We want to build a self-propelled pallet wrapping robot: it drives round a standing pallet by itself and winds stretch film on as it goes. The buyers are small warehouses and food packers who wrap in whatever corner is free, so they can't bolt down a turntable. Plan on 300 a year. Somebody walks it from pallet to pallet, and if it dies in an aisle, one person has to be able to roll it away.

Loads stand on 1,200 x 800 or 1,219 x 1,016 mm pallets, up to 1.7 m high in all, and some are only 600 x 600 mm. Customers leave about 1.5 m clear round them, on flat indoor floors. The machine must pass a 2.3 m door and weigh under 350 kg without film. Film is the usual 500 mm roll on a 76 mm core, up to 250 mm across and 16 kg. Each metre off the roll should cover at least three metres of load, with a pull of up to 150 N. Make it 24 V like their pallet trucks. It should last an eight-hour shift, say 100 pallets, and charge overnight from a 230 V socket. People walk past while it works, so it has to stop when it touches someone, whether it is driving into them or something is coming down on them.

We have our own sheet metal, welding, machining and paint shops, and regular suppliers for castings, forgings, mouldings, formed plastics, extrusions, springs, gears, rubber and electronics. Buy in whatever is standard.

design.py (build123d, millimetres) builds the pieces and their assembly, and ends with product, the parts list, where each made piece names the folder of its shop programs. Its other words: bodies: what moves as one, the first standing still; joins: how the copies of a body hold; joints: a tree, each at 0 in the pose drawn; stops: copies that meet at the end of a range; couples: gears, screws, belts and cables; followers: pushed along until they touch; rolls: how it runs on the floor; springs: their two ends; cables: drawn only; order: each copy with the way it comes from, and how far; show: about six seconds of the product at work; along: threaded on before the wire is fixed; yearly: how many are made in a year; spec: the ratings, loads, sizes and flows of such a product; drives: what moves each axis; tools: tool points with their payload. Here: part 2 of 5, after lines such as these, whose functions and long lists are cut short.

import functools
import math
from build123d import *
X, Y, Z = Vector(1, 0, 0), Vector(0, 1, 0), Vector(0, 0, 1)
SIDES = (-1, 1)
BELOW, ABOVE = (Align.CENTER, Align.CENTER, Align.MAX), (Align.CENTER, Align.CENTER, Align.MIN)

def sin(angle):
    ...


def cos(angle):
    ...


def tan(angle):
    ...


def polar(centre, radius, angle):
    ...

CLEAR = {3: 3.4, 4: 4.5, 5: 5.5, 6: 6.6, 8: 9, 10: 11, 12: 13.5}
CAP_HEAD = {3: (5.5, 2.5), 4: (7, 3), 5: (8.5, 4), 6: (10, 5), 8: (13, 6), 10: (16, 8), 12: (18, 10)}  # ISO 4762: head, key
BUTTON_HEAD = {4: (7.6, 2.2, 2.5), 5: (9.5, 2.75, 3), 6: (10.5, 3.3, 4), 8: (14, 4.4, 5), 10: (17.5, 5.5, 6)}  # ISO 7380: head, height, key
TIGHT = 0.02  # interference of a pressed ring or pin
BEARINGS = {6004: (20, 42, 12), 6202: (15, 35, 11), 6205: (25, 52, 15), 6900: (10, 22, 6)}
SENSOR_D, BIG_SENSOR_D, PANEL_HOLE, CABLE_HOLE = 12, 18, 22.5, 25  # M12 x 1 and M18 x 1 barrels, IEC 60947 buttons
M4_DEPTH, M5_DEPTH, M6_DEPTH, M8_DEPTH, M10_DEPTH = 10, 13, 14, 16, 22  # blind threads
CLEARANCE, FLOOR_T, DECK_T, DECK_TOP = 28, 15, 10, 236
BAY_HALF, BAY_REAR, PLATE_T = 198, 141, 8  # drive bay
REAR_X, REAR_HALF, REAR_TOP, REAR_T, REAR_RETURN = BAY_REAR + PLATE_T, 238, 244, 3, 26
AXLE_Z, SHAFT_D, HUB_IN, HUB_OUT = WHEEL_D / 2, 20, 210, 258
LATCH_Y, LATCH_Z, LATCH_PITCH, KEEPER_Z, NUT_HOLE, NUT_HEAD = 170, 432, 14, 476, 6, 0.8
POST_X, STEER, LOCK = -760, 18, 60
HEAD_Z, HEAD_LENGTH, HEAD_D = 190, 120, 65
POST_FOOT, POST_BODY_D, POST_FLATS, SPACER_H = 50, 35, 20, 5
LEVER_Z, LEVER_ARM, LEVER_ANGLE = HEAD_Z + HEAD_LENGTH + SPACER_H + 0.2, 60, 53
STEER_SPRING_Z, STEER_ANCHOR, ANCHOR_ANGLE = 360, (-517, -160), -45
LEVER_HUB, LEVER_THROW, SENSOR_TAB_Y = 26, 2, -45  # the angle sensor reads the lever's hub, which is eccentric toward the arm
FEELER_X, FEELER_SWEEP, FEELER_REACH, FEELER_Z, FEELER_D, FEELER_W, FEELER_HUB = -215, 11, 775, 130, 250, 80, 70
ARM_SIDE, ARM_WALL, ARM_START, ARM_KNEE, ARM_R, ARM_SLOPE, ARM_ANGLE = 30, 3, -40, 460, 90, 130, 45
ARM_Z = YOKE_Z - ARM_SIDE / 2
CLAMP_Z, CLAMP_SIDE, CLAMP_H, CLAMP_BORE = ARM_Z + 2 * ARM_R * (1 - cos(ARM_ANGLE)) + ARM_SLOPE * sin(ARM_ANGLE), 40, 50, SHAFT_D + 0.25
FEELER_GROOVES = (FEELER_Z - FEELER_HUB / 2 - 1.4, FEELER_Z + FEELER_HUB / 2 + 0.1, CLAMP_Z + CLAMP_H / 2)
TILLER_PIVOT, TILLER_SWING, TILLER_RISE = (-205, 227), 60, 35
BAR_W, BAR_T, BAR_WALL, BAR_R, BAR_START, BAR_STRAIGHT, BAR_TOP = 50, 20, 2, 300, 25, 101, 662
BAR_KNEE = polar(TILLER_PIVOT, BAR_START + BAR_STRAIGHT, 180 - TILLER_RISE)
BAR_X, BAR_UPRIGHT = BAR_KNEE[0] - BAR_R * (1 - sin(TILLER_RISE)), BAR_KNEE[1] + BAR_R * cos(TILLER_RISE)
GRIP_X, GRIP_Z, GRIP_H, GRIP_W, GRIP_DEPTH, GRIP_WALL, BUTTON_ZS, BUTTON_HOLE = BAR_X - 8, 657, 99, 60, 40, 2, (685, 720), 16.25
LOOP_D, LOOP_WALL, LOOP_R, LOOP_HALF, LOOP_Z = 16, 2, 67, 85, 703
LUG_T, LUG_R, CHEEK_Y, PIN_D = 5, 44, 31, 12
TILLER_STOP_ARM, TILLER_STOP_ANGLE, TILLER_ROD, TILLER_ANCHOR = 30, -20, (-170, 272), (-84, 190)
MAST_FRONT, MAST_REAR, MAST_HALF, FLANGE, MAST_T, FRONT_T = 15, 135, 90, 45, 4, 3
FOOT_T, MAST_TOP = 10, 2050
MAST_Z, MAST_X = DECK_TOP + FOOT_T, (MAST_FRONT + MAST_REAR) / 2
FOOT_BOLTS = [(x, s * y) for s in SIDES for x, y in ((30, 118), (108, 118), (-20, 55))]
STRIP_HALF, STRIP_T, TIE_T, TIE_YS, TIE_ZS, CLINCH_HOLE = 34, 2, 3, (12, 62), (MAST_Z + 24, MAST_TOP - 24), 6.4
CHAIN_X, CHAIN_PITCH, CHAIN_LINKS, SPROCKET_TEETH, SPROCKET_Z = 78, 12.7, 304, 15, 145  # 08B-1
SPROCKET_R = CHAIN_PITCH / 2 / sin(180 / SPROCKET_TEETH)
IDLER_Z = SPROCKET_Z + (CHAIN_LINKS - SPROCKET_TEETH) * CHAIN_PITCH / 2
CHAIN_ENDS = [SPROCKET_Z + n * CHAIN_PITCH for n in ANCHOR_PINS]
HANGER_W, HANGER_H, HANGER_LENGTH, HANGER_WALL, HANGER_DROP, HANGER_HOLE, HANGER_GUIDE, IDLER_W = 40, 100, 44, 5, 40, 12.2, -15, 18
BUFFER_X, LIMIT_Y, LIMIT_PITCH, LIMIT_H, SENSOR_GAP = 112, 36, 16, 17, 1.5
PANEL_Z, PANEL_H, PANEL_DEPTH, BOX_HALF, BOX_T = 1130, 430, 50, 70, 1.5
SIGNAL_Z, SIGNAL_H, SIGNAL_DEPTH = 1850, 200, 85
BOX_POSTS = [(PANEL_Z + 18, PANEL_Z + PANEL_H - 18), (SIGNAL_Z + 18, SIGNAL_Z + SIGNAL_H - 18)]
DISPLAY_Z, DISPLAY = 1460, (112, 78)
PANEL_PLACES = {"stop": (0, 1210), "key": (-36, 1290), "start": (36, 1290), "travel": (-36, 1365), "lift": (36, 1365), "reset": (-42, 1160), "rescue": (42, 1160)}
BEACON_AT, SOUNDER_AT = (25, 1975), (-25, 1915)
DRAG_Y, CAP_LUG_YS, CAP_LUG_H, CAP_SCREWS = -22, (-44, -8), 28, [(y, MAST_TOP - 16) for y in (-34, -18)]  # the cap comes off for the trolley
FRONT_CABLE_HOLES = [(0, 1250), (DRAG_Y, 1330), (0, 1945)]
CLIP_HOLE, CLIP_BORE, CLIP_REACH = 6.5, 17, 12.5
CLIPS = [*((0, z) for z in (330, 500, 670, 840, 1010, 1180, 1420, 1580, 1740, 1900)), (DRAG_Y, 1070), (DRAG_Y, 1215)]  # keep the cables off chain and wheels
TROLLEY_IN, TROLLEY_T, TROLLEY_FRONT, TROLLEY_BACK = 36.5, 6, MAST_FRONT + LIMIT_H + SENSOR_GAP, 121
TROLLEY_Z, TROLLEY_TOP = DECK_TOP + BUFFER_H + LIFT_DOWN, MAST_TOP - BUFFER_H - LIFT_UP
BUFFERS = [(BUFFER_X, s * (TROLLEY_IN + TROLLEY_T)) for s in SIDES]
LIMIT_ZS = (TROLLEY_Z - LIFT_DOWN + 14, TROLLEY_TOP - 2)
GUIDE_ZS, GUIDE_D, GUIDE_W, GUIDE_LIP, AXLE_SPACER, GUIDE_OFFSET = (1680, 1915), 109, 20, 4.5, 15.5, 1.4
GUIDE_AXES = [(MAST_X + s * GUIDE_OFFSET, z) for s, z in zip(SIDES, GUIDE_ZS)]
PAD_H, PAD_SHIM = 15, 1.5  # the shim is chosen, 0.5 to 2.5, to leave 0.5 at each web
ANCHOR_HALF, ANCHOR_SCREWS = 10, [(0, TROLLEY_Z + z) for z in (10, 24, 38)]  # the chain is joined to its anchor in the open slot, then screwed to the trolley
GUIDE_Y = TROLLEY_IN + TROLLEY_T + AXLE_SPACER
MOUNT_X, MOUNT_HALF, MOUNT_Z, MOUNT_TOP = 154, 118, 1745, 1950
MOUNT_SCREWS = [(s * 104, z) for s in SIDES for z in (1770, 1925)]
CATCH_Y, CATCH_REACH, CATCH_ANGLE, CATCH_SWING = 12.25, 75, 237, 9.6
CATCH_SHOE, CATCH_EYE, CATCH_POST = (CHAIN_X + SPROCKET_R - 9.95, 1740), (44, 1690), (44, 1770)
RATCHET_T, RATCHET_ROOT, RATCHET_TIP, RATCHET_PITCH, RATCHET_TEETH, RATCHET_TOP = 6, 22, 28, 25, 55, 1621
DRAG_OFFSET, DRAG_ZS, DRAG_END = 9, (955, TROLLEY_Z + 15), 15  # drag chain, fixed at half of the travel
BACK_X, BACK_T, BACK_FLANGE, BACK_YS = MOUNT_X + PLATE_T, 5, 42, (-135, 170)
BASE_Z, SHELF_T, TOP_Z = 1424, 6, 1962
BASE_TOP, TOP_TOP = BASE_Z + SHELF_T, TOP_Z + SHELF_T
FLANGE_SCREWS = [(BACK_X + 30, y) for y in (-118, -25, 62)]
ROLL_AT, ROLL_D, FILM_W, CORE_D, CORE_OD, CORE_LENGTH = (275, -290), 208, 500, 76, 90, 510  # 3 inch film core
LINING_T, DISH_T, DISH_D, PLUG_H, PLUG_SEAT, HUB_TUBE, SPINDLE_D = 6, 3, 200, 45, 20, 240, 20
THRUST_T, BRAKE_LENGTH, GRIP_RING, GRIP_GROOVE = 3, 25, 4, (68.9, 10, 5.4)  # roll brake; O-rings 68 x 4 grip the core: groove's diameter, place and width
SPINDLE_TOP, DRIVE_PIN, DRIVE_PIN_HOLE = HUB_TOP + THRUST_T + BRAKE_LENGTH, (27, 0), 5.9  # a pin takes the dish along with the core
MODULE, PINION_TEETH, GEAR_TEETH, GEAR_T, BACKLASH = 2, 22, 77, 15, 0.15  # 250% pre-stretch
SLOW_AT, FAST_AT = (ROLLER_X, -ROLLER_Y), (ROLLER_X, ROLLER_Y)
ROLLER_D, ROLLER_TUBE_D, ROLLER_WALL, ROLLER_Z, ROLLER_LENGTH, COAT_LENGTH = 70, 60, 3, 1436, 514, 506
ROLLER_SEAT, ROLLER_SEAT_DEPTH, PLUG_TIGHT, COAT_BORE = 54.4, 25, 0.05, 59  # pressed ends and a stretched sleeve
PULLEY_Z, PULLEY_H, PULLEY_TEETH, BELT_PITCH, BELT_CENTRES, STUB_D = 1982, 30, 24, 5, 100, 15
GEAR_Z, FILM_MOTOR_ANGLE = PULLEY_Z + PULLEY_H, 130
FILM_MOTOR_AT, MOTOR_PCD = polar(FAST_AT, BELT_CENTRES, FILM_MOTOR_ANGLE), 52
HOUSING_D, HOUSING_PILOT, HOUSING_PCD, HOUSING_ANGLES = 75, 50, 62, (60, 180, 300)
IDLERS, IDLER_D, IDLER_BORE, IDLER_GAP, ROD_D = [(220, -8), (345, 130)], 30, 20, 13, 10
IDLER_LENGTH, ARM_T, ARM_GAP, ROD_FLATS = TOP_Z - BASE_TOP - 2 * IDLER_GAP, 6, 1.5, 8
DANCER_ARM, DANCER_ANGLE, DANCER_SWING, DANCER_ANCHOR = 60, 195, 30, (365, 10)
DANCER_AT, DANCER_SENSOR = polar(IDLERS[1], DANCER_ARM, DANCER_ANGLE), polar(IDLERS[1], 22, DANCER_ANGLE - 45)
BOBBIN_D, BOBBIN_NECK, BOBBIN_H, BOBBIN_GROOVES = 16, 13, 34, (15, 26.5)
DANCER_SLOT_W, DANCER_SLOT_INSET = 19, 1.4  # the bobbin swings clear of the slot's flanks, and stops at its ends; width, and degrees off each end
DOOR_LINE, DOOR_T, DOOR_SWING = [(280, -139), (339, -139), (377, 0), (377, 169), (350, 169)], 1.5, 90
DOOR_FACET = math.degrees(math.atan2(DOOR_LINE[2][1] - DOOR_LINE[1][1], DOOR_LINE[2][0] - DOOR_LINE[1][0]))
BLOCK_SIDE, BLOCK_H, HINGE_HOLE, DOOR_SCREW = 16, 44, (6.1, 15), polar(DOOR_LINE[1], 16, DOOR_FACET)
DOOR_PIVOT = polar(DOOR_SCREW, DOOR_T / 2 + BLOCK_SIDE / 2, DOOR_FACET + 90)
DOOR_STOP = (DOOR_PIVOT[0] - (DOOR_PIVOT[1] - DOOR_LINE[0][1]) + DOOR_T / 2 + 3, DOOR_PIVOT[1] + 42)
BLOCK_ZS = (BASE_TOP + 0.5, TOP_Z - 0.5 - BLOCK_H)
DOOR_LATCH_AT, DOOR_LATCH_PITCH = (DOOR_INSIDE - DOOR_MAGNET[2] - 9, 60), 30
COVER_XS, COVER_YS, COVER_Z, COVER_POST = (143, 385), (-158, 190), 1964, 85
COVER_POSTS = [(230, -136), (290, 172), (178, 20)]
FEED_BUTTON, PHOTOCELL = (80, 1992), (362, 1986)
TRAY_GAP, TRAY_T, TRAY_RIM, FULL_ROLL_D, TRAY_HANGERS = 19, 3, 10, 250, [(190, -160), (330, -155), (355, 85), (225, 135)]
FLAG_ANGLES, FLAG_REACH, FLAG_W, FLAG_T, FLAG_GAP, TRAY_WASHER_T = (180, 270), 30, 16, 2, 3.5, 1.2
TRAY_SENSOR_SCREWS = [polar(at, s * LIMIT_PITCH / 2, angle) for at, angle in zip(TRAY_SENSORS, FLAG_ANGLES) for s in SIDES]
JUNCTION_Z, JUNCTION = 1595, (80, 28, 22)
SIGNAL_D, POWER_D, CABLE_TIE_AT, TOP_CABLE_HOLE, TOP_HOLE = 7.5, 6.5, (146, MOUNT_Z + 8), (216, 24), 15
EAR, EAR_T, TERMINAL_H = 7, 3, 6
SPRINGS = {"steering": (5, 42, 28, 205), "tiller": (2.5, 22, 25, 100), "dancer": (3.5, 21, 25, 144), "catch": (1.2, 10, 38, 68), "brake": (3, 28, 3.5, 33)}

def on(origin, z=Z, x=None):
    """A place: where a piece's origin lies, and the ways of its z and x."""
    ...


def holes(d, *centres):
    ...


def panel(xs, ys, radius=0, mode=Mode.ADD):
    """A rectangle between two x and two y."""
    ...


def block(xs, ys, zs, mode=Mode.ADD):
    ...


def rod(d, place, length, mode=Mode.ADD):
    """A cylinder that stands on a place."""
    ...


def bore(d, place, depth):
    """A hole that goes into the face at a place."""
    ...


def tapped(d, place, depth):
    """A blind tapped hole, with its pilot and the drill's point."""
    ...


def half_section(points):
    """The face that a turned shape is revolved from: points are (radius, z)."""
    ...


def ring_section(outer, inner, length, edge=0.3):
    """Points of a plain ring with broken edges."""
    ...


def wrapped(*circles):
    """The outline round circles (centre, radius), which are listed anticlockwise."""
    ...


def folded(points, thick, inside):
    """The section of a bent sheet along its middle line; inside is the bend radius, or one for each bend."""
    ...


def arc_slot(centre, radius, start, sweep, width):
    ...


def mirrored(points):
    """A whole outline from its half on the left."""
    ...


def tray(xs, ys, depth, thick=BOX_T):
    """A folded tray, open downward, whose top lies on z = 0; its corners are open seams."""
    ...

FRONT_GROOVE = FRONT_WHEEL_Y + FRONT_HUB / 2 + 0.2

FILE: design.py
def arm_path():
    """The feeler arm's middle line, as (distance from the middle of the yoke, height)."""
    lead = ARM_R * tan(ARM_ANGLE / 2)
    knee = (ARM_KNEE + lead, ARM_Z)
    return [(ARM_START, ARM_Z), knee, polar(knee, ARM_SLOPE + 2 * lead, ARM_ANGLE), (FEELER_REACH - CLAMP_SIDE / 2, CLAMP_Z)]


def bent_box_tube(path, radius, depth, width, wall):
    """A box tube that is bent in the xz plane; its depth lies in that plane."""
    with BuildPart() as tube:
        with BuildLine(Plane.XZ) as middle:
            FilletPolyline(*path, radius=radius)
        start = Vector(path[0][0], 0, path[0][1])
        with BuildSketch(Plane(start, x_dir=Y, z_dir=Vector(path[1][0], 0, path[1][1]) - start)):
            RectangleRounded(width, depth, 2 * wall)
            RectangleRounded(width - 2 * wall, depth - 2 * wall, wall, mode=Mode.SUBTRACT)
        sweep(path=middle.wire())
    return tube.part


def make_feeler_arm():
    return bent_box_tube(arm_path(), ARM_R, ARM_SIDE, ARM_SIDE, ARM_WALL)


def make_feeler_clamp():
    with BuildPart() as clamp:
        Box(CLAMP_SIDE, CLAMP_SIDE, CLAMP_H)
        Cylinder(CLAMP_BORE / 2, CLAMP_H, mode=Mode.SUBTRACT)
        rod(10, on((0, 0, 0), X), CLAMP_SIDE / 2, Mode.SUBTRACT)
    return clamp.part


def grooved_shaft(d, start, end, grooves):
    """Points of a shaft with DIN 471 grooves for a 20 shaft, each given by its lower flank."""
    r, points = d / 2, []
    for z in grooves:
        points += [(r, z), (9.5, z), (9.5, z + 1.3), (r, z + 1.3)]
    return [(0, start), (r - 1, start), (r, start + 1), *points, (r, end - 1), (r - 1, end), (0, end)]


def make_feeler_spindle():
    with BuildPart() as spindle:
        revolve(half_section(grooved_shaft(SHAFT_D - 0.02, FEELER_GROOVES[0] - 5, FEELER_GROOVES[2] + 8, FEELER_GROOVES)), Axis.Z)
    return spindle.part


def make_front_axle():
    with BuildPart() as axle:
        revolve(half_section(grooved_shaft(SHAFT_D - 0.02, -FRONT_GROOVE - 6, FRONT_GROOVE + 6, (-FRONT_GROOVE - 1.3, FRONT_GROOVE))), Axis.Z)
    return axle.part


def make_bearing_sleeve():
    """Between the inner rings of the head bearings."""
    return make_ring(26, 30, HEAD_LENGTH - 2 * BEARINGS[6205][2])


def make_post_spacer():
    with BuildPart() as spacer:
        revolve(half_section(ring_section(32, 25.2, SPACER_H)), Axis.Z)
    return spacer.part


def make_steering_lever():
    tip = polar((0, 0), LEVER_ARM, LEVER_ANGLE)
    with BuildPart() as lever:
        with BuildSketch(mode=Mode.PRIVATE) as seat:
            Circle(BEARINGS[6205][0] / 2 + 0.15)
            Rectangle(40, POST_FLATS + 0.25, mode=Mode.INTERSECT)
        with BuildSketch():
            add(wrapped((polar((0, 0), LEVER_THROW, LEVER_ANGLE), LEVER_HUB), (tip, 18)))
            add(seat.sketch, mode=Mode.SUBTRACT)
            holes(CLEAR[12], tip)
        extrude(amount=PLATE_T)
    return lever.part


def make_lever_post():
    z = STEER_SPRING_Z - LEVER_Z - PLATE_T
    with BuildPart() as post:
        revolve(half_section([(0, -PLATE_T), (6.5, -PLATE_T), (6.5, 0), (10, 0), (10, z - 3), (7, z - 3), (7, z + 3), (10, z + 3), (10, z + 7), (9, z + 8), (0, z + 8)]), Axis.Z)
    return post.part


# ---------------------------------------------------------------- tiller

LOOP_X = BAR_X - BAR_T / 2 - LOOP_D / 2
PIN_GRIP = 2 * (CHEEK_Y + PLATE_T) + 0.5


def make_tiller_bar():
    corner = polar(BAR_KNEE, BAR_R * tan(45 - TILLER_RISE / 2), 180 - TILLER_RISE)
    return bent_box_tube([polar(TILLER_PIVOT, BAR_START, 180 - TILLER_RISE), corner, (BAR_X, BAR_TOP)], BAR_R, BAR_T, BAR_W, BAR_WALL)


def make_tiller_lug():
    with BuildPart() as lug:
        with BuildSketch():
            add(wrapped((TILLER_PIVOT, LUG_R), (TILLER_ROD, 12), (polar(TILLER_PIVOT, 85, 180 - TILLER_RISE), 7)))
            holes(PIN_D + 0.2, TILLER_PIVOT)
            holes(8.2, TILLER_ROD)
            arc_slot(TILLER_PIVOT, TILLER_STOP_ARM, TILLER_STOP_ANGLE - 0.3, 0.6 - TILLER_SWING, PIN_D + 0.4)
        extrude(amount=LUG_T)
    return lug.part


def make_tiller_rod():
    with BuildPart() as pin:
        Cylinder(4, BAR_W + 2 * LUG_T)
    return pin.part


def make_tiller_head():
    with BuildPart() as head:
        with BuildSketch():
            RectangleRounded(GRIP_DEPTH, GRIP_W, 2 * GRIP_WALL)
            RectangleRounded(GRIP_DEPTH - 2 * GRIP_WALL, GRIP_W - 2 * GRIP_WALL, GRIP_WALL, mode=Mode.SUBTRACT)
        extrude(amount=GRIP_H)
        for z in BUTTON_ZS:
            bore(BUTTON_HOLE, on((-GRIP_DEPTH / 2, 0, z - GRIP_Z), -X), 4)
    return head.part


def make_head_floor():
    with BuildPart() as floor:
        with BuildSketch():
            RectangleRounded(GRIP_DEPTH + 2, GRIP_W, 2 * GRIP_WALL)
            with Locations((BAR_X - GRIP_X - 1, 0)):
                Rectangle(BAR_T + 0.3, BAR_W + 0.3, mode=Mode.SUBTRACT)
        extrude(amount=GRIP_WALL)
    return floor.part


def make_tiller_loop():
    with BuildPart() as loop:
        with BuildLine() as path:
            Line((GRIP_W / 2, 0), (LOOP_HALF, 0))
            CenterArc((LOOP_HALF, -LOOP_R), LOOP_R, 90, -180)
            Line((LOOP_HALF, -2 * LOOP_R), (-LOOP_HALF, -2 * LOOP_R))
            CenterArc((-LOOP_HALF, -LOOP_R), LOOP_R, -90, -180)
            Line((-LOOP_HALF, 0), (-GRIP_W / 2, 0))
        with BuildSketch(Plane.YZ.offset(GRIP_W / 2)):
            Circle(LOOP_D / 2)
            Circle(LOOP_D / 2 - LOOP_WALL, mode=Mode.SUBTRACT)
        sweep(path=path.wire())
    return loop.part


def make_tiller_pin():
    r = PIN_D / 2 - 0.03
    with BuildPart() as pin:
        revolve(half_section([(0, -4), (7.5, -4), (8, -3.5), (8, 0), (r, 0), (r, PIN_GRIP), (4.5, PIN_GRIP), (4.5, PIN_GRIP + 1.15), (r, PIN_GRIP + 1.15),
                              (r, PIN_GRIP + 4), (r - 1, PIN_GRIP + 5), (0, PIN_GRIP + 5)]), Axis.Z)
    return pin.part


# ---------------------------------------------------------------- mast

MAST_LENGTH, MAST_FACE = MAST_TOP - MAST_Z, MAST_FRONT - FRONT_T
LIMIT_SCREWS = [(LIMIT_Y, z + s * LIMIT_PITCH / 2) for z in LIMIT_ZS for s in SIDES]
NOTCH_Z = DRAG_ZS[1] + DRAG_END
HANGER_TOP = IDLER_Z - HANGER_DROP + HANGER_H


def make_mast_foot():
    with BuildPart() as foot:
        with BuildSketch():
            panel((MAST_FRONT - 53, REAR_X - 1), (-135, 135), 8)
            panel((MAST_FRONT + MAST_T, MAST_REAR - MAST_T), (MAST_T - MAST_HALF, MAST_HALF - MAST_T), mode=Mode.SUBTRACT)  # open for the chain; the trolley comes in from above
            panel((MAST_X, REAR_X), (FLANGE - MAST_HALF, MAST_HALF - FLANGE), mode=Mode.SUBTRACT)
            holes(CLEAR[10], *FOOT_BOLTS)
        extrude(amount=FOOT_T)
    return foot.part


def make_mast_channel():
    half = (MAST_REAR - MAST_FRONT) / 2
    with BuildPart() as channel:
        with BuildSketch():
            panel((-half, half), (0, FLANGE))
            panel((MAST_T - half, half - MAST_T), (MAST_T, FLANGE), mode=Mode.SUBTRACT)
        extrude(amount=MAST_LENGTH / 2, both=True)
        for z in TIE_ZS:
            bore(5, on((half, MAST_HALF - TIE_YS[1], z - MAST_Z - MAST_LENGTH / 2), X), MAST_T)
    return channel.part


def make_mast_front():
    with BuildPart() as front:
        with BuildSketch():
            panel((6 - MAST_HALF, MAST_HALF - 6), (MAST_Z, MAST_TOP))
            holes(CLEAR[6], *((0, z) for pair in BOX_POSTS for z in pair), *CAP_SCREWS)
            holes(3, *LIMIT_SCREWS)
            holes(CLEAR[4], (DRAG_Y, DRAG_ZS[0]))
            holes(CABLE_HOLE, *FRONT_CABLE_HOLES)
            holes(CLIP_HOLE, *CLIPS)
        extrude(amount=FRONT_T)
    return front.part


def make_ratchet_bar():
    """The fall catch lands on the level top of a tooth, and rides up over the slopes."""
    tooth = ((RATCHET_TIP, 0), (RATCHET_ROOT, 0), (RATCHET_ROOT, 10), (RATCHET_TIP, RATCHET_PITCH - 3))
    levels = [RATCHET_TOP - k * RATCHET_PITCH for k in reversed(range(RATCHET_TEETH))]
    low, high = levels[0] - 10, levels[-1] + RATCHET_PITCH
    with BuildPart() as bar:
        with BuildSketch():
            Polygon((MAST_FRONT, low), (RATCHET_TIP, low), *((x, level + z) for level in levels for x, z in tooth), (RATCHET_TIP, high), (MAST_FRONT, high), align=None)
        extrude(amount=RATCHET_T)
    return bar.part


def make_mast_cap():
    with BuildPart() as cap:
        with BuildSketch():
            panel((MAST_FACE, MAST_REAR), (-MAST_HALF, MAST_HALF), 3)
            panel((MAST_REAR - 5, MAST_REAR), (-STRIP_HALF - 2, STRIP_HALF + 2), mode=Mode.SUBTRACT)  # the strip slides in here
            holes(CLEAR[10], (CHAIN_X, 0))
            holes(5, (CHAIN_X + HANGER_GUIDE, 0))
            holes(6, *BUFFERS)
        extrude(amount=PLATE_T)
    return cap.part


def make_cap_lug():
    """The chain's pull holds the cap down on the mast; the lug's screws keep it in place."""
    with BuildPart() as lug:
        with BuildSketch():
            panel(CAP_LUG_YS, (MAST_TOP - CAP_LUG_H, MAST_TOP))
            holes(6, *CAP_SCREWS)
        extrude(amount=PLATE_T)
    return lug.part


def make_mast_strip():
    with BuildPart() as strip:
        with BuildSketch():
            panel((-STRIP_HALF, STRIP_HALF), (DECK_TOP + 3, MAST_TOP - 4), 3)
            holes(CLINCH_HOLE, *((s * TIE_YS[0], z) for s in SIDES for z in TIE_ZS))
        extrude(amount=STRIP_T)
    return strip.part


def make_mast_tie():
    with BuildPart() as tie:
        with BuildSketch():
            RectangleRounded(2 * TIE_YS[1] + 30, 36, 4)
            holes(CLEAR[6], *((s * y, 0) for s in SIDES for y in TIE_YS))
        extrude(amount=TIE_T)
    return tie.part


def make_idler_hanger():
    """It hangs on the tension screw and takes up 10 of slack; it meets the cap before the screw's tip meets the chain."""
    with BuildPart() as hanger:
        with BuildSketch(Plane.YZ):
            RectangleRounded(HANGER_W, HANGER_H, 7.5)
            RectangleRounded(HANGER_W - 2 * HANGER_WALL, HANGER_H - 2 * HANGER_WALL, 2.5, mode=Mode.SUBTRACT)
        extrude(amount=HANGER_LENGTH / 2, both=True)
        bore(HANGER_HOLE, on((0, HANGER_W / 2, HANGER_DROP - HANGER_H / 2), Y), HANGER_W)
        bore(CLEAR[10], Pos(0, 0, HANGER_H / 2), HANGER_WALL)
        bore(CLEAR[5], Pos(HANGER_GUIDE, 0, HANGER_H / 2), HANGER_WALL)  # a screw in here keeps it from turning
    return hanger.part


def make_panel_box():
    shell = tray((-BOX_HALF, BOX_HALF), (PANEL_Z, PANEL_Z + PANEL_H), PANEL_DEPTH)
    with BuildPart() as box:
        add(shell)
        with BuildSketch():
            with Locations(*PANEL_PLACES.values()):
                Circle(PANEL_HOLE / 2)
            with Locations(*((0, z) for z in BOX_POSTS[0])):
                Circle(CLEAR[6] / 2)
            with Locations((0, DISPLAY_Z)):
                Rectangle(DISPLAY[0] - 15.5, DISPLAY[1] - 7.5)
            with Locations(*((s * (DISPLAY[0] / 2 - 2), DISPLAY_Z) for s in SIDES)):
                Circle(CLEAR[4] / 2)
        extrude(amount=BOX_T, mode=Mode.SUBTRACT)
    return box.part


def make_signal_box():
    shell = tray((-BOX_HALF, BOX_HALF), (SIGNAL_Z, SIGNAL_Z + SIGNAL_H), SIGNAL_DEPTH)
    with BuildPart() as box:
        add(shell)
        with BuildSketch():
            with Locations(BEACON_AT, SOUNDER_AT):
                Circle(PANEL_HOLE / 2)
            with Locations(*((0, z) for z in BOX_POSTS[1])):
                Circle(CLEAR[6] / 2)
        extrude(amount=BOX_T, mode=Mode.SUBTRACT)
    return box.part


# ---------------------------------------------------------------- trolley

TROLLEY_REAR, GUIDE_BEARING = TROLLEY_BACK + TROLLEY_T, BEARINGS[6202]
PAD_Y_IN = GUIDE_Y + GUIDE_BEARING[2]
CATCH_PIVOT, ANCHOR_ZS = GUIDE_AXES[0], (CHAIN_ENDS[0] - 7, CHAIN_ENDS[1] + 7)
CATCH_TIP = polar(CATCH_PIVOT, CATCH_REACH - 2.5, CATCH_ANGLE)
POST_STUD, POST_NECK, SPRING_POST_H, SPRING_GROOVE, TOMMY_D, TOMMY_Z = 7, 1.2, 24, 8, 2.5, 15


def make_trolley_side():
    with BuildPart() as side:
        with BuildSketch():
            panel((TROLLEY_FRONT, TROLLEY_REAR), (TROLLEY_Z, TROLLEY_TOP))
            panel((TROLLEY_REAR, MOUNT_X), (MOUNT_Z, MOUNT_TOP))  # arm, through the mast's slot
            panel((TROLLEY_REAR - 24, MOUNT_X + 10), (NOTCH_Z, MOUNT_Z), 6, Mode.SUBTRACT)  # the carriage cables' way out
            panel((TROLLEY_FRONT + 22, TROLLEY_REAR - 24), (MOUNT_Z + 35, GUIDE_ZS[1] - 40), 12, Mode.SUBTRACT)
            holes(GUIDE_BEARING[0] + 0.3, *GUIDE_AXES)
            holes(6, CATCH_POST)
            holes(CLEAR[5], CABLE_TIE_AT)
        extrude(amount=TROLLEY_T)
    return side.part


def make_trolley_back():
    with BuildPart() as back:
        with BuildSketch():
            panel((-TROLLEY_IN, TROLLEY_IN), (TROLLEY_Z, MOUNT_TOP))
            panel((-TROLLEY_IN - 10, -26), (NOTCH_Z, MOUNT_Z), 6, Mode.SUBTRACT)
            panel((-12, 12), (CHAIN_ENDS[1] + 14, CATCH_SHOE[1] + 60), 6, Mode.SUBTRACT)  # the fall catch pushes a slack chain in here
            holes(CLEAR[4], (DRAG_Y, DRAG_ZS[1]))
            holes(CLEAR[6], *ANCHOR_SCREWS)
        extrude(amount=TROLLEY_T)
    return back.part


def make_trolley_mount():
    with BuildPart() as mount:
        with BuildSketch():
            panel((-MOUNT_HALF, MOUNT_HALF), (MOUNT_Z, MOUNT_TOP), 10)
            for s in SIDES:
                panel((s * 58, s * (MOUNT_HALF + 20)), (MOUNT_SCREWS[0][1] + 22, MOUNT_SCREWS[1][1] - 22), 15, Mode.SUBTRACT)
            holes(CLEAR[8], *MOUNT_SCREWS)
        extrude(amount=PLATE_T)
    return mount.part


def make_chain_anchor():
    x, (low, high) = CHAIN_X + SPROCKET_R, CHAIN_ENDS
    with BuildPart() as anchor:
        with BuildSketch() as plan:
            panel((x - 6.5, TROLLEY_BACK - TROLLEY_T / 2), ANCHOR_ZS)
            fillet(plan.vertices().group_by(Axis.X)[0], 6)
            holes(4.5, (x, low), (x, high))
        extrude(amount=TROLLEY_T)
    return anchor.part


def make_anchor_plate():
    """The anchor stands halfway into its slot; it is welded along both flanks in front, and plug welded from behind."""
    (low, high), half = ANCHOR_ZS, TROLLEY_T / 2 + 0.1
    with BuildPart() as plate:
        with BuildSketch():
            panel((-ANCHOR_HALF, ANCHOR_HALF), (TROLLEY_Z, high + 7), 3)
            panel((-half, half), (low - 0.2, high), mode=Mode.SUBTRACT)
            holes(6, *ANCHOR_SCREWS)
        extrude(amount=TROLLEY_T)
    return plate.part


def make_guide_axle():
    half = PAD_Y_IN - 0.3
    with BuildPart() as axle:
        Cylinder(GUIDE_BEARING[0] / 2, 2 * half)
        chamfer(axle.edges().filter_by(GeomType.CIRCLE), 0.5)
        for s in SIDES:
            tapped(6, on((0, 0, s * half), s * Z), M6_DEPTH)
    return axle.part


def make_axle_spacer():
    with BuildPart() as spacer:
        revolve(half_section(ring_section(20, GUIDE_BEARING[0] + SLEEVE_PLAY, AXLE_SPACER)), Axis.Z)
    return spacer.part


def make_guide_wheel():
    """Its lip and its hub, which ends 1 from the trolley, keep it on the bearing."""
    r, seat, hub = GUIDE_D / 2, GUIDE_BEARING[1] / 2 - 0.04, GUIDE_LIP + 1 - AXLE_SPACER
    with BuildPart() as wheel:
        revolve(half_section([(15, hub), (24.5, hub), (25, hub + 0.5), (25, 0), (r - 2, 0), (r, 2), (r, GUIDE_W - 2), (r - 2, GUIDE_W), (seat + 0.8, GUIDE_W), (seat, GUIDE_W - 0.8), (seat, GUIDE_LIP), (15, GUIDE_LIP)]), Axis.Z)
    return wheel.part


def make_side_pad():
    """It slides on the mast channel in lithium grease, which is renewed through the slots beside the strip."""
    sink = PAD_H - 2
    with BuildPart() as pad:
        revolve(half_section([(3.3, 0), (9.7, 0), (10, 0.3), (10, PAD_H - 1), (9, PAD_H), (6.75, PAD_H), (6.75, sink + 0.03), (3.3, sink - 3.42)]), Axis.Z)
    return pad.part


def make_fall_catch():
    """The taut chain holds it back; when the chain is slack, its spring swings it into the ratchet bar."""
    with BuildPart() as catch:
        with BuildSketch():
            add(wrapped((CATCH_TIP, 2.5), (CATCH_PIVOT, 15), (CATCH_EYE, 7)))
            add(wrapped((CATCH_PIVOT, 14), (CATCH_SHOE, 9)))
            holes(GUIDE_BEARING[0] + 0.3, CATCH_PIVOT)
            holes(8 - TIGHT, CATCH_SHOE)
            holes(6 - TIGHT, CATCH_EYE)
        extrude(amount=PLATE_T)
    return catch.part


def make_spring_post():
    low, high = SPRING_GROOVE - 1.2, SPRING_GROOVE + 1.2
    with BuildPart() as post:
        revolve(half_section([(0, -POST_STUD), (2.3, -POST_STUD), (3, 0.7 - POST_STUD), (3, -POST_NECK), (2.3, -POST_NECK), (2.3, 0), (4, 0), (4, low), (3, low), (3, high), (4, high),
                              (4, SPRING_POST_H - 0.5), (3.5, SPRING_POST_H), (0, SPRING_POST_H)]), Axis.Z)
        bore(TOMMY_D, on((4, 0, TOMMY_Z), X), 8)  # for a pin, to tighten it
    return post.part


# ---------------------------------------------------------------- film carriage

ROLLER_BEARING, IDLER_BEARING = BEARINGS[6004], BEARINGS[6900]
FOOT_FLANGE, ROLLER_TOP, JOURNAL_TOP = 3, ROLLER_Z + ROLLER_LENGTH, GEAR_Z + GEAR_T - 0.5
STUB_KEY = (STUB_D, 5, 36, PULLEY_Z + 24 - ROLLER_TOP)  # shaft, width, length, middle
ROD_GROUND, SPACER_BORE, SLEEVE_PLAY, IDLER_PILOT = ROD_D - 0.04, ROD_D + 0.2, 0.25, IDLER_BEARING[1] - 0.5
SPACER_KEYWAY = (STUB_D + SLEEVE_PLAY, STUB_KEY[1])
HOUSING_H, ROLLER_FLOAT = ROLLER_BEARING[2] + 3, 0.6  # a roller hangs in its upper bearing; the lower one floats on its pin
GEAR_HOLE_D, GEAR_HOLES = 34, [polar((0, 0), 43, a) for a in range(36, 360, 72)]
MOTOR_SCREWS = [polar(FILM_MOTOR_AT, MOTOR_PCD / 2, FILM_MOTOR_ANGLE + a) for a in (0, 90, 180, 270)]  # clear of the belt's runs
HOUSING_SCREWS = [polar(at, HOUSING_PCD / 2, a) for at in (SLOW_AT, FAST_AT) for a in HOUSING_ANGLES]
DOOR_LATCH_SCREWS = [(DOOR_LATCH_AT[0], DOOR_LATCH_AT[1] + s * DOOR_LATCH_PITCH / 2) for s in SIDES]
DOOR_FACES = [on((*polar(DOOR_SCREW, DOOR_T / 2, DOOR_FACET - 90), z + BLOCK_H / 2), (sin(DOOR_FACET), -cos(DOOR_FACET), 0), Z) for z in BLOCK_ZS]
SHELF_EDGE = [(DOOR_LINE[1][0] + 3, DOOR_LINE[1][1] - 3), (DOOR_LINE[2][0] + 3, DOOR_LINE[2][1] - 1)]
JUNCTION_SCREWS = [(s * (JUNCTION[0] / 2 + EAR), JUNCTION_Z) for s in SIDES]
LINING_D, DISH_HOLE, ROD_CHAMFER, IDLER_MOUTH = 90, SPINDLE_D + 0.4, 0.4, IDLER_BEARING[1] + 0.8
TRAY_Z, ARM_REACH = BASE_Z - TRAY_GAP - TRAY_T, IDLER_LENGTH / 2 + ARM_GAP


def make_carriage_back():
    mid, tip, (left, right) = BACK_T / 2, BACK_FLANGE, BACK_YS
    with BuildPart() as back:
        with BuildSketch(Plane.YZ.offset(left)):
            add(folded([(BASE_TOP + mid, tip), (BASE_TOP + mid, mid), (TOP_Z - mid, mid), (TOP_Z - mid, tip)], BACK_T, BACK_T + 1))
        extrude(amount=right - left)
        block((80, right), (TOP_Z - 18, TOP_Z), (0, tip), Mode.SUBTRACT)  # room for the film motor
        with BuildSketch():
            for zs in ((1475, 1580), (1610, 1750), (1795, 1900)):
                panel((left + 45, right - 45), zs, 15)
            with Locations(*MOUNT_SCREWS):
                Circle(CLEAR[8] / 2)
            with Locations(*JUNCTION_SCREWS):
                Circle(4 / 2)
        extrude(amount=BACK_T, mode=Mode.SUBTRACT)
        for x, y in FLANGE_SCREWS:
            for z, way in ((BASE_TOP, -Y), (TOP_Z, Y)):
                bore(6, on((y, z, x - BACK_X), way), BACK_T)
    return back.part


def shelf_outline():
    (x0, y0), (x1, y1), right = *SHELF_EDGE, BACK_YS[1] + 2
    with BuildSketch(mode=Mode.PRIVATE) as shelf:
        Polygon((BACK_X, y0 - 20), (x0 - 5, y0 - 20), (x1, y1), (x1, right), (BACK_X, right), align=None)
        fillet(shelf.vertices().group_by(Axis.Y)[-1], 5)
        add(wrapped(((BACK_X + 10, y0 - 20), 10), (ROLL_AT, ROLL_D / 2), ((x0 - 10, y0 - 4), 10)))
    return shelf.face()


def make_carriage_base():
    outline = shelf_outline()
    with BuildPart() as base:
        with BuildSketch():
            add(outline)
            holes(CLEAR[6], *FLANGE_SCREWS, *IDLERS)
            holes(CLEAR[8], SLOW_AT, FAST_AT)
            holes(8.6, *TRAY_HANGERS)
            holes(CLEAR[10], ROLL_AT)
            holes(6 - TIGHT, DOOR_PIVOT, DOOR_STOP)
            holes(3, *TRAY_SENSOR_SCREWS)
        extrude(amount=SHELF_T)
    return base.part


def make_safety_tray():
    """It reaches under a full roll, and under the top cover with its button and photocell, but not under the cover's front 19, where it has to pass the hood."""
    outline = shelf_outline()
    with BuildPart() as plate:
        with BuildSketch():
            add(outline)
            panel((BACK_X, COVER_XS[1] + TRAY_RIM), (COVER_YS[0] - TRAY_RIM, COVER_YS[1] + TRAY_RIM), TRAY_RIM)
            with Locations(ROLL_AT):
                Circle(FULL_ROLL_D / 2)
            holes(20, *FLANGE_SCREWS, *IDLERS, SLOW_AT, FAST_AT, ROLL_AT)
            holes(CLEAR[5], *TRAY_HANGERS)
        extrude(amount=TRAY_T)
    return plate.part


def make_tray_flag():
    low, high, knee = FLAG_T / 2, LIMIT_H + FLAG_GAP - TRAY_WASHER_T + FLAG_T / 2, 12
    with BuildPart() as flag:
        with BuildSketch(Plane.XZ):
            add(folded([(-8, low), (knee, low), (knee, high), (FLAG_REACH + 12, high)], FLAG_T, FLAG_T))
        extrude(amount=FLAG_W / 2, both=True)
        bore(CLEAR[5], Pos(0, 0, FLAG_T), FLAG_T)
    return flag.part


def make_carriage_top():
    with BuildPart() as top:
        with BuildSketch():
            panel(*((low + 4, high - 4) for low, high in (COVER_XS, COVER_YS)), 5)
            holes(CLEAR[6], *FLANGE_SCREWS, *IDLERS)
            holes(HOUSING_PILOT + 0.2, SLOW_AT, FAST_AT)
            holes(5, *HOUSING_SCREWS)
            holes(6, *COVER_POSTS)
            holes(10, DANCER_ANCHOR)
            holes(6 - TIGHT, DOOR_PIVOT)
            holes(CLEAR[5], *DOOR_LATCH_SCREWS)
            holes(SENSOR_D, DANCER_SENSOR)
            holes(TOP_HOLE, TOP_CABLE_HOLE)
            arc_slot(IDLERS[1], DANCER_ARM, DANCER_ANGLE - DANCER_SLOT_INSET, 2 * DANCER_SLOT_INSET - DANCER_SWING, DANCER_SLOT_W)
            with Locations(FILM_MOTOR_AT):  # slots, to tighten the belt
                SlotCenterToCenter(3, 30.4, rotation=FILM_MOTOR_ANGLE, mode=Mode.SUBTRACT)
            with Locations(*MOTOR_SCREWS):
                SlotCenterToCenter(3, CLEAR[5] + 0.5, rotation=FILM_MOTOR_ANGLE, mode=Mode.SUBTRACT)
        extrude(amount=SHELF_T)
    return top.part

def make_roller_tube():
    with BuildPart() as tube:
        Cylinder(ROLLER_TUBE_D / 2, ROLLER_LENGTH, align=ABOVE)
        Cylinder(ROLLER_TUBE_D / 2 - ROLLER_WALL, ROLLER_LENGTH, align=ABOVE, mode=Mode.SUBTRACT)
        for end in (on((0, 0, 0), -Z), Pos(0, 0, ROLLER_LENGTH)):
            bore(ROLLER_SEAT, end, ROLLER_SEAT_DEPTH + 1)
    return tube.part


def make_roller_coat():
    with BuildPart() as coat:
        Cylinder(ROLLER_D / 2, COAT_LENGTH, align=ABOVE)
        Cylinder(COAT_BORE / 2, COAT_LENGTH, align=ABOVE, mode=Mode.SUBTRACT)
    return coat.part


def make_roller_foot():
    seat, width, plug, r = (ROLLER_BEARING[1] - TIGHT) / 2, ROLLER_BEARING[2], (ROLLER_SEAT + PLUG_TIGHT) / 2, ROLLER_TUBE_D / 2 - 0.25
    top = FOOT_FLANGE + ROLLER_SEAT_DEPTH
    with BuildPart() as foot:
        revolve(half_section([(seat + 0.5, 0), (r - 0.5, 0), (r, 0.5), (r, FOOT_FLANGE), (plug, FOOT_FLANGE), (plug, top - 2), (plug - 0.6, top), (18, top), (18, width), (seat, width), (seat, 0.5)]), Axis.Z)
    return foot.part


def make_roller_pin():
    seat, flange, top = ROLLER_BEARING[0] / 2, FOOT_FLANGE - ROLLER_FLOAT, FOOT_FLANGE + ROLLER_BEARING[2]
    with BuildPart() as pin:
        revolve(half_section([(4, 0), (12.7, 0), (13, 0.3), (13, flange), (seat, flange), (seat, top - 0.8), (seat - 0.8, top), (4, top)]), Axis.Z)
    return pin.part


def key_place(shaft_d, width, length, z):
    """The floor of a closed keyway toward +x, DIN 6885."""
    return on((shaft_d / 2 - width / 2 - 0.5, 0, z), X, Z)


def key_seat(shaft_d, width, length, z):
    with BuildSketch(mode=Mode.PRIVATE) as seat:
        SlotOverall(length, width)
    extrude(key_place(shaft_d, width, length, z) * seat.face(), amount=width, dir=X, mode=Mode.SUBTRACT)


def keyway_top(d, width):
    return d / 2 + width / 2 - 0.2


def keyed_bore(d, width):
    """A bore with its keyway toward +x, DIN 6885."""
    Circle(d / 2, mode=Mode.SUBTRACT)
    panel((0, keyway_top(d, width)), (-width / 2, width / 2), mode=Mode.SUBTRACT)


def make_roller_journal():
    plug, r, seat, stub = (ROLLER_SEAT + PLUG_TIGHT) / 2, ROLLER_TUBE_D / 2 - 0.25, (ROLLER_BEARING[0] + TIGHT / 2) / 2, STUB_D / 2 - 0.005
    collar, step, top = (z - ROLLER_TOP for z in (TOP_Z, PULLEY_Z, JOURNAL_TOP))
    with BuildPart() as journal:
        revolve(half_section([(0, -ROLLER_SEAT_DEPTH), (plug - 0.6, -ROLLER_SEAT_DEPTH), (plug, 2 - ROLLER_SEAT_DEPTH), (plug, 0), (r, 0), (r, 2), (13, 2), (13, collar), (seat, collar),
                              (seat, step - 0.5), (seat - 0.5, step), (stub, step), (stub, top - 0.5), (stub - 0.5, top), (0, top)]), Axis.Z)
        key_seat(*STUB_KEY)
        tapped(5, Pos(0, 0, top), M5_DEPTH)
    return journal.part


def make_bearing_housing():
    seat, width, pilot, r = (ROLLER_BEARING[1] - TIGHT) / 2, ROLLER_BEARING[2], HOUSING_PILOT / 2, HOUSING_D / 2 - 0.25
    with BuildPart() as housing:
        revolve(half_section([(seat + 0.5, 0), (pilot - 0.5, 0), (pilot, 0.5), (pilot, SHELF_T), (r, SHELF_T), (r, HOUSING_H - 0.5), (r - 0.5, HOUSING_H), (18, HOUSING_H),
                              (18, width), (seat, width), (seat, 0.5)]), Axis.Z)
        for angle in HOUSING_ANGLES:
            bore(CLEAR[5], Pos(*polar((0, 0), HOUSING_PCD / 2, angle), HOUSING_H), HOUSING_H - SHELF_T)
    return housing.part


def gear_outline(teeth):
    """Involute teeth of 20 degrees; one points along +x."""
    pitch = MODULE * teeth / 2
    base, root, tip = pitch * cos(20), pitch - 1.25 * MODULE, pitch + MODULE
    roll = lambda r: math.degrees(math.sqrt(max(r * r / base ** 2 - 1, 0)) - math.acos(min(base / r, 1)))
    half = lambda r: 90 / teeth - math.degrees(BACKLASH / 2 / pitch) + roll(pitch) - roll(r)
    low, edges = max(base, root), []
    radii = [low + (tip - low) * (k / 4) ** 1.5 for k in range(5)]
    for k in range(teeth):
        mid = 360 * k / teeth
        point = lambda r, side: Vector(*polar((0, 0), r, mid + side * half(r)))
        for side in SIDES:
            edges.append(Edge.make_spline([point(r, side) for r in radii]))
            if low > root:
                edges.append(Edge.make_line(point(root, side), point(low, side)))
        edges.append(Edge.make_three_point_arc(point(tip, -1), point(tip, 0), point(tip, 1)))
        edges.append(Edge.make_three_point_arc(point(root, 1), polar((0, 0), root, mid + 180 / teeth), polar((0, 0), root, mid + 360 / teeth - half(root))))
    return Face(Wire(edges))


def change_gear(teeth):
    with BuildPart() as gear:
        with BuildSketch():
            add(gear_outline(teeth))
            keyed_bore(*STUB_KEY[:2])
            if teeth == GEAR_TEETH:
                holes(GEAR_HOLE_D, *GEAR_HOLES)
        extrude(amount=GEAR_T)
    return gear.part


def make_fast_gear():
    return change_gear(PINION_TEETH)


def make_slow_gear():
    return change_gear(GEAR_TEETH)


def make_gear_spacer():
    with BuildPart() as spacer:
        with BuildSketch():
            Circle(25 / 2)
            keyed_bore(*SPACER_KEYWAY)
        extrude(amount=PULLEY_H)
    return spacer.part


def make_idler_roller():
    seat, pilot, inner, end = (IDLER_BEARING[1] - TIGHT / 2) / 2, IDLER_PILOT / 2, IDLER_BORE / 2, IDLER_LENGTH / 2
    floor = end - IDLER_BEARING[2]
    half = [(IDLER_D / 2, end), (IDLER_MOUTH / 2, end), (seat, end + seat - IDLER_MOUTH / 2), (seat, floor), (pilot, floor), (inner, floor - (pilot - inner) / tan(59))]
    with BuildPart() as tube:
        revolve(half_section(mirrored(half)), Axis.Z)
    return tube.part


def make_idler_sleeve():
    with BuildPart() as sleeve:
        Cylinder(6, IDLER_LENGTH - 2 * IDLER_BEARING[2])
        Cylinder(5.2, IDLER_LENGTH, mode=Mode.SUBTRACT)
    return sleeve.part


def tie_rod(length, screw, depth):
    with BuildPart() as bar:
        Cylinder(ROD_GROUND / 2, length)
        chamfer(bar.edges().filter_by(GeomType.CIRCLE), ROD_CHAMFER)
        for s in SIDES:
            tapped(screw, on((0, 0, s * length / 2), s * Z), depth)
    return bar.part


def make_idler_rod():
    return tie_rod(IDLER_LENGTH + 2 * IDLER_GAP, 6, M6_DEPTH)


def make_dancer_rod():
    """Its flats make the two arms swing as one; its upper end runs on into the spring's bobbin."""
    end = ARM_REACH + ARM_T - 0.5
    blank = tie_rod(2 * end + BOBBIN_H, 5, M5_DEPTH)
    with BuildPart() as bar:
        add(Pos(0, 0, BOBBIN_H / 2) * blank)
        for s in SIDES:
            for k in SIDES:
                block((k * ROD_FLATS / 2, k * ROD_D), (-ROD_D, ROD_D), (s * ARM_REACH, s * (end + BOBBIN_H)), Mode.SUBTRACT)
    return bar.part


def make_spring_bobbin():
    """The dancer spring lies in the upper groove of the one on the dancer, and in the lower groove of the one on the top plate."""
    hole, r, neck, half = SPACER_BORE / 2, BOBBIN_D / 2, BOBBIN_NECK / 2, SPRINGS["dancer"][0] / 2 + 0.25
    grooves = [p for z in BOBBIN_GROOVES for p in ((r, z - half), (neck, z - half), (neck, z + half), (r, z + half))]
    with BuildPart() as bobbin:
        revolve(half_section([(hole, 0), (r - 0.3, 0), (r, 0.3), *grooves, (r, BOBBIN_H - 0.3), (r - 0.3, BOBBIN_H), (hole, BOBBIN_H)]), Axis.Z)
    return bobbin.part


def make_idler_spacer():
    """On the turning roller's rod it is the bush that the dancer's arm swings on."""
    hole, step = SPACER_BORE / 2, IDLER_GAP - ARM_GAP - ARM_T - 0.6
    with BuildPart() as spacer:
        revolve(half_section([(hole, 0), (8.6, 0), (8.9, 0.3), (8.9, step), (6.75, step), (6.75, IDLER_GAP - 0.4), (6.45, IDLER_GAP - 0.1), (hole, IDLER_GAP - 0.1)]), Axis.Z)
    return spacer.part


def make_dancer_spacer():
    with BuildPart() as spacer:
        Cylinder(13.5 / 2, ARM_GAP - 0.1, align=ABOVE)
        Cylinder(SPACER_BORE / 2, ARM_GAP, align=ABOVE, mode=Mode.SUBTRACT)
    return spacer.part


def make_dancer_arm():
    with BuildPart() as arm:
        with BuildSketch(mode=Mode.PRIVATE) as seat:
            Circle(ROD_D / 2 + 0.1)
            Rectangle(ROD_FLATS + 0.2, 2 * ROD_D, mode=Mode.INTERSECT)
        with BuildSketch():
            add(wrapped(((0, 0), 12), ((DANCER_ARM, 0), 11)))
            holes(13.8, (0, 0))
            add(Pos(DANCER_ARM, 0) * seat.sketch, mode=Mode.SUBTRACT)
        extrude(amount=ARM_T)
    return arm.part


def make_door():
    with BuildPart() as door:
        with BuildSketch(Plane.XY.offset(BASE_TOP + 1.5)):
            add(folded(DOOR_LINE, DOOR_T, 3))
        extrude(amount=TOP_Z - BASE_TOP - 3)
        for place in DOOR_FACES:
            bore(CLEAR[5], place * Pos(0, 0, 1), 4)
    return door.part


def make_hinge_block():
    r, depth = HINGE_HOLE[0] / 2, HINGE_HOLE[1]
    with BuildPart() as hinge:
        Box(BLOCK_SIDE, BLOCK_SIDE, BLOCK_H, align=ABOVE)
        add(Solid.revolve(half_section([(0, 0), (r, 0), (r, depth), (0, depth + r / tan(59))]), 360, Axis.Z), mode=Mode.SUBTRACT)
        bore(5, on((BLOCK_SIDE / 2, 0, BLOCK_H / 2), X), BLOCK_SIDE)
    return hinge.part


def make_top_cover():
    top = TOP_TOP + COVER_POST
    shell = tray(COVER_XS, COVER_YS, top - COVER_Z)
    with BuildPart() as cover:
        add(shell)
        for x, y in COVER_POSTS:
            bore(CLEAR[6], Pos(x, y, BOX_T), BOX_T)
        bore(PANEL_HOLE, on((COVER_XS[1], FEED_BUTTON[0], FEED_BUTTON[1] - top), X), BOX_T)
        bore(BIG_SENSOR_D + 0.5, on((PHOTOCELL[0], COVER_YS[1], PHOTOCELL[1] - top), Y), BOX_T)
    return cover.part


def make_roll_spindle():
    length = SPINDLE_TOP - BASE_TOP
    with BuildPart() as spindle:
        Cylinder(SPINDLE_D / 2, length, align=ABOVE)
        tapped(10, on((0, 0, 0), -Z), M10_DEPTH)
        tapped(10, Pos(0, 0, length), M10_DEPTH)
    return spindle.part


def make_core_plug():
    r, hole, seat, (root, low, width) = CORE_D / 2 - 0.1, SPINDLE_D / 2 + 0.15, 12.46, GRIP_GROOVE
    with BuildPart() as plug:
        revolve(half_section([(hole, 0), (r - 4, 0), (r, 8), (r, low), (root / 2, low), (root / 2, low + width), (r, low + width), (r, PLUG_H - 8), (r - 4, PLUG_H),
                              (seat + 0.8, PLUG_H), (seat, PLUG_H - 0.8), (seat, PLUG_H - PLUG_SEAT), (hole, PLUG_H - PLUG_SEAT)]), Axis.Z)
        rod(DRIVE_PIN_HOLE, Pos(*DRIVE_PIN), PLUG_H, Mode.SUBTRACT)
    return plug.part


def make_hub_tube():
    with BuildPart() as tube:
        Cylinder(25 / 2, HUB_TUBE, align=ABOVE)
        Cylinder(25 / 2 - 2, HUB_TUBE, align=ABOVE, mode=Mode.SUBTRACT)
    return tube.part


def make_roll_dish():
    with BuildPart() as dish:
        with BuildSketch():
            Circle(DISH_D / 2)
            holes(DISH_HOLE, (0, 0))
            holes(CLEAR[6], DRIVE_PIN)
        extrude(amount=DISH_T)
    return dish.part


def make_friction_washer():
    with BuildPart() as lining:
        with BuildSketch():
            Circle(LINING_D / 2)
            holes(DISH_HOLE, (0, 0))
        extrude(amount=LINING_T)
    return lining.part


# ---------------------------------------------------------------- springs and bought parts


def make_spring(name, length):
    wire, outer = SPRINGS[name][:2]
    with BuildPart() as spring:
        Cylinder(outer / 2, length, align=ABOVE)
        Cylinder(outer / 2 - wire, length, align=ABOVE, mode=Mode.SUBTRACT)
        for z, (width, depth) in zip((0, length), SPRING_EYES[name]):  # the hooks' eyes
            block((-width / 2, width / 2), (-outer, outer), (z - depth, z + depth), Mode.SUBTRACT)
    return spring.part


def make_brake_spring():
    wire, outer = SPRINGS["brake"][:2]
    return make_ring(outer - 2 * wire, outer, BRAKE_LENGTH)


def hooked(a, beyond_a, b, beyond_b):
    """The middle of the wire in a spring's two hooks, which lies beyond the middle of a post."""
    way = (Vector(b) - Vector(a)).normalized()
    return Vector(a) - way * beyond_a, Vector(b) + way * beyond_b


STEERING = Pos(POST_X, 0) * Rot(0, 0, -STEER)
DANCER_SPRING_Z, CATCH_SPRING_Y = TOP_TOP + BOBBIN_GROOVES[0], TROLLEY_IN - SPRING_GROOVE
DANCER_HOOK = (BOBBIN_NECK + SPRINGS["dancer"][0]) / 2
SPRING_ENDS = {
    "steering": hooked((*polar((POST_X, 0), LEVER_ARM, LEVER_ANGLE - STEER), STEER_SPRING_Z), 9.5, (*STEER_ANCHOR, STEER_SPRING_Z), -0.2),
    "tiller": hooked((STEERING * Pos(TILLER_ANCHOR[0], 0, TILLER_ANCHOR[1])).position, 5.25, (STEERING * Pos(TILLER_ROD[0], 0, TILLER_ROD[1])).position, 5.25),
    "dancer": hooked((*DANCER_ANCHOR, DANCER_SPRING_Z), DANCER_HOOK, (*DANCER_AT, DANCER_SPRING_Z), DANCER_HOOK),
    "catch": hooked((CATCH_POST[0], CATCH_SPRING_Y, CATCH_POST[1]), 3.6, (CATCH_EYE[0], CATCH_SPRING_Y, CATCH_EYE[1]), 2.85),
}
SPRING_EYES = {"steering": [(20.4, 20), (8.6, 11)], "tiller": [(8.4, 10)] * 2, "dancer": [(BOBBIN_D + 0.4, BOBBIN_D + 0.5)] * 2, "catch": [(8.2, 8), (6.4, 6.2)]}  # width and depth
SPRING_POSTS_ALONG = {"steering": Z, "tiller": Y.rotate(Axis.Z, -STEER), "dancer": Z, "catch": Y}


def fitted(name):
    return (SPRING_ENDS[name][1] - SPRING_ENDS[name][0]).length


def sprung(name):
    a, b = SPRING_ENDS[name]
    return on(a, b - a, SPRING_POSTS_ALONG[name].cross(b - a)) * make_spring(name, fitted(name))


def hexagon(across_flats, z, height, mode=Mode.ADD):
    outline = [(*polar((0, 0), across_flats / 2 / cos(30), a), z) for a in range(0, 360, 60)]
    extrude(Face(Wire.make_polygon(outline)), amount=height, dir=Z, mode=mode)


def shank(d, length, top=0):
    return [(0, -length), (d / 2 - 0.6, -length), (d / 2, 0.6 - length), (d / 2, top)]


@functools.cache
def make_cap_screw(d, length):
    head, key = CAP_HEAD[d]
    with BuildPart() as screw:
        revolve(half_section([*shank(d, length), (head / 2, 0), (head / 2, 0.9 * d), (0.45 * head, d), (0, d)]), Axis.Z)
        hexagon(key, 0.45 * d, d, Mode.SUBTRACT)
    return screw.part


@functools.cache
def make_button_screw(d, length):
    head, height, key = BUTTON_HEAD[d]
    with BuildPart() as screw:
        revolve(half_section([*shank(d, length), (head / 2, 0), (head / 2, 0.15 * height), (0.43 * head, 0.5 * height), (0.33 * head, 0.8 * height), (0.22 * head, height), (0, height)]), Axis.Z)
        hexagon(key, 0.4 * height, height, Mode.SUBTRACT)
    return screw.part


def make_countersunk_screw(length):
    with BuildPart() as screw:
        revolve(half_section([*shank(6, length, -3.72), (6.72, 0), (0, 0)]), Axis.Z)
        hexagon(4, -2.6, 3, Mode.SUBTRACT)
    return screw.part


def make_rivet_nut():
    r = NUT_HOLE / 2
    with BuildPart() as nut:
        revolve(half_section([(2, -11.5), (r - 0.4, -11.5), (r, -11.1), (r, 0), (4.5, 0), (4.5, NUT_HEAD), (2.35, NUT_HEAD), (2.35, -5), (2, -5)]), Axis.Z)
    return nut.part


def make_clinch_nut():
    r = CLINCH_HOLE / 2 + TIGHT
    with BuildPart() as nut:
        revolve(half_section([(2.5, -1.8), (r - 0.2, -1.8), (r, -1.6), (r, 0), (4.35, 0), (4.35, 2.3), (2.5, 2.3)]), Axis.Z)
    return nut.part


def make_set_screw(d, length):
    with BuildPart() as screw:
        revolve(half_section([*shank(d, length), (0, 0)]), Axis.Z)
        hexagon(d / 2, -6, 6, Mode.SUBTRACT)
    return screw.part


@functools.cache
def make_nut(d, across_flats, height, collar=0):
    with BuildPart() as nut:
        hexagon(across_flats, 0, height)
        if collar:
            rod(0.9 * across_flats, Pos(0, 0, height), collar)
        rod(d, Pos(), height + collar, Mode.SUBTRACT)
    return nut.part


@functools.cache
def make_ring(inner, outer, thick):
    with BuildPart() as ring:
        Cylinder(outer / 2, thick, align=ABOVE)
        Cylinder(inner / 2, thick, align=ABOVE, mode=Mode.SUBTRACT)
    return ring.part


def make_e_clip():
    with BuildPart() as clip:
        with BuildSketch():
            Circle(18.5 / 2)
            holes(9, (0, 0))
            panel((0, 10), (-3.8, 3.8), mode=Mode.SUBTRACT)
        extrude(amount=1.1)
    return clip.part


def make_circlip():
    groove, back, lug, gap = 9.5, 2.6, 4, 3.6  # DIN 471, 20
    eye = (gap + lug) / 2
    with BuildPart() as ring:
        with BuildSketch() as flat:
            with Locations((0, 0.2 * back)):
                Circle(groove + 0.8 * back)
            for s in SIDES:
                panel((s * gap / 2, s * (gap / 2 + lug)), (-0.6 * groove, -2 * groove))
            Circle(groove + lug, mode=Mode.INTERSECT)
            Circle(groove, mode=Mode.SUBTRACT)
            panel((-gap / 2, gap / 2), (0, -2 * groove), mode=Mode.SUBTRACT)
            fillet(flat.vertices(), 0.15 * back)
            holes(2, *((s * eye, -math.sqrt((groove + lug - 2) ** 2 - eye ** 2)) for s in SIDES))
        extrude(amount=1.2)
    return ring.part


def make_dowel(d, length):
    with BuildPart() as pin:
        revolve(half_section([(0, 0), (d / 2 - 0.6, 0), (d / 2, 0.6), (d / 2, length - 0.6), (d / 2 - 0.6, length), (0, length)]), Axis.Z)
    return pin.part
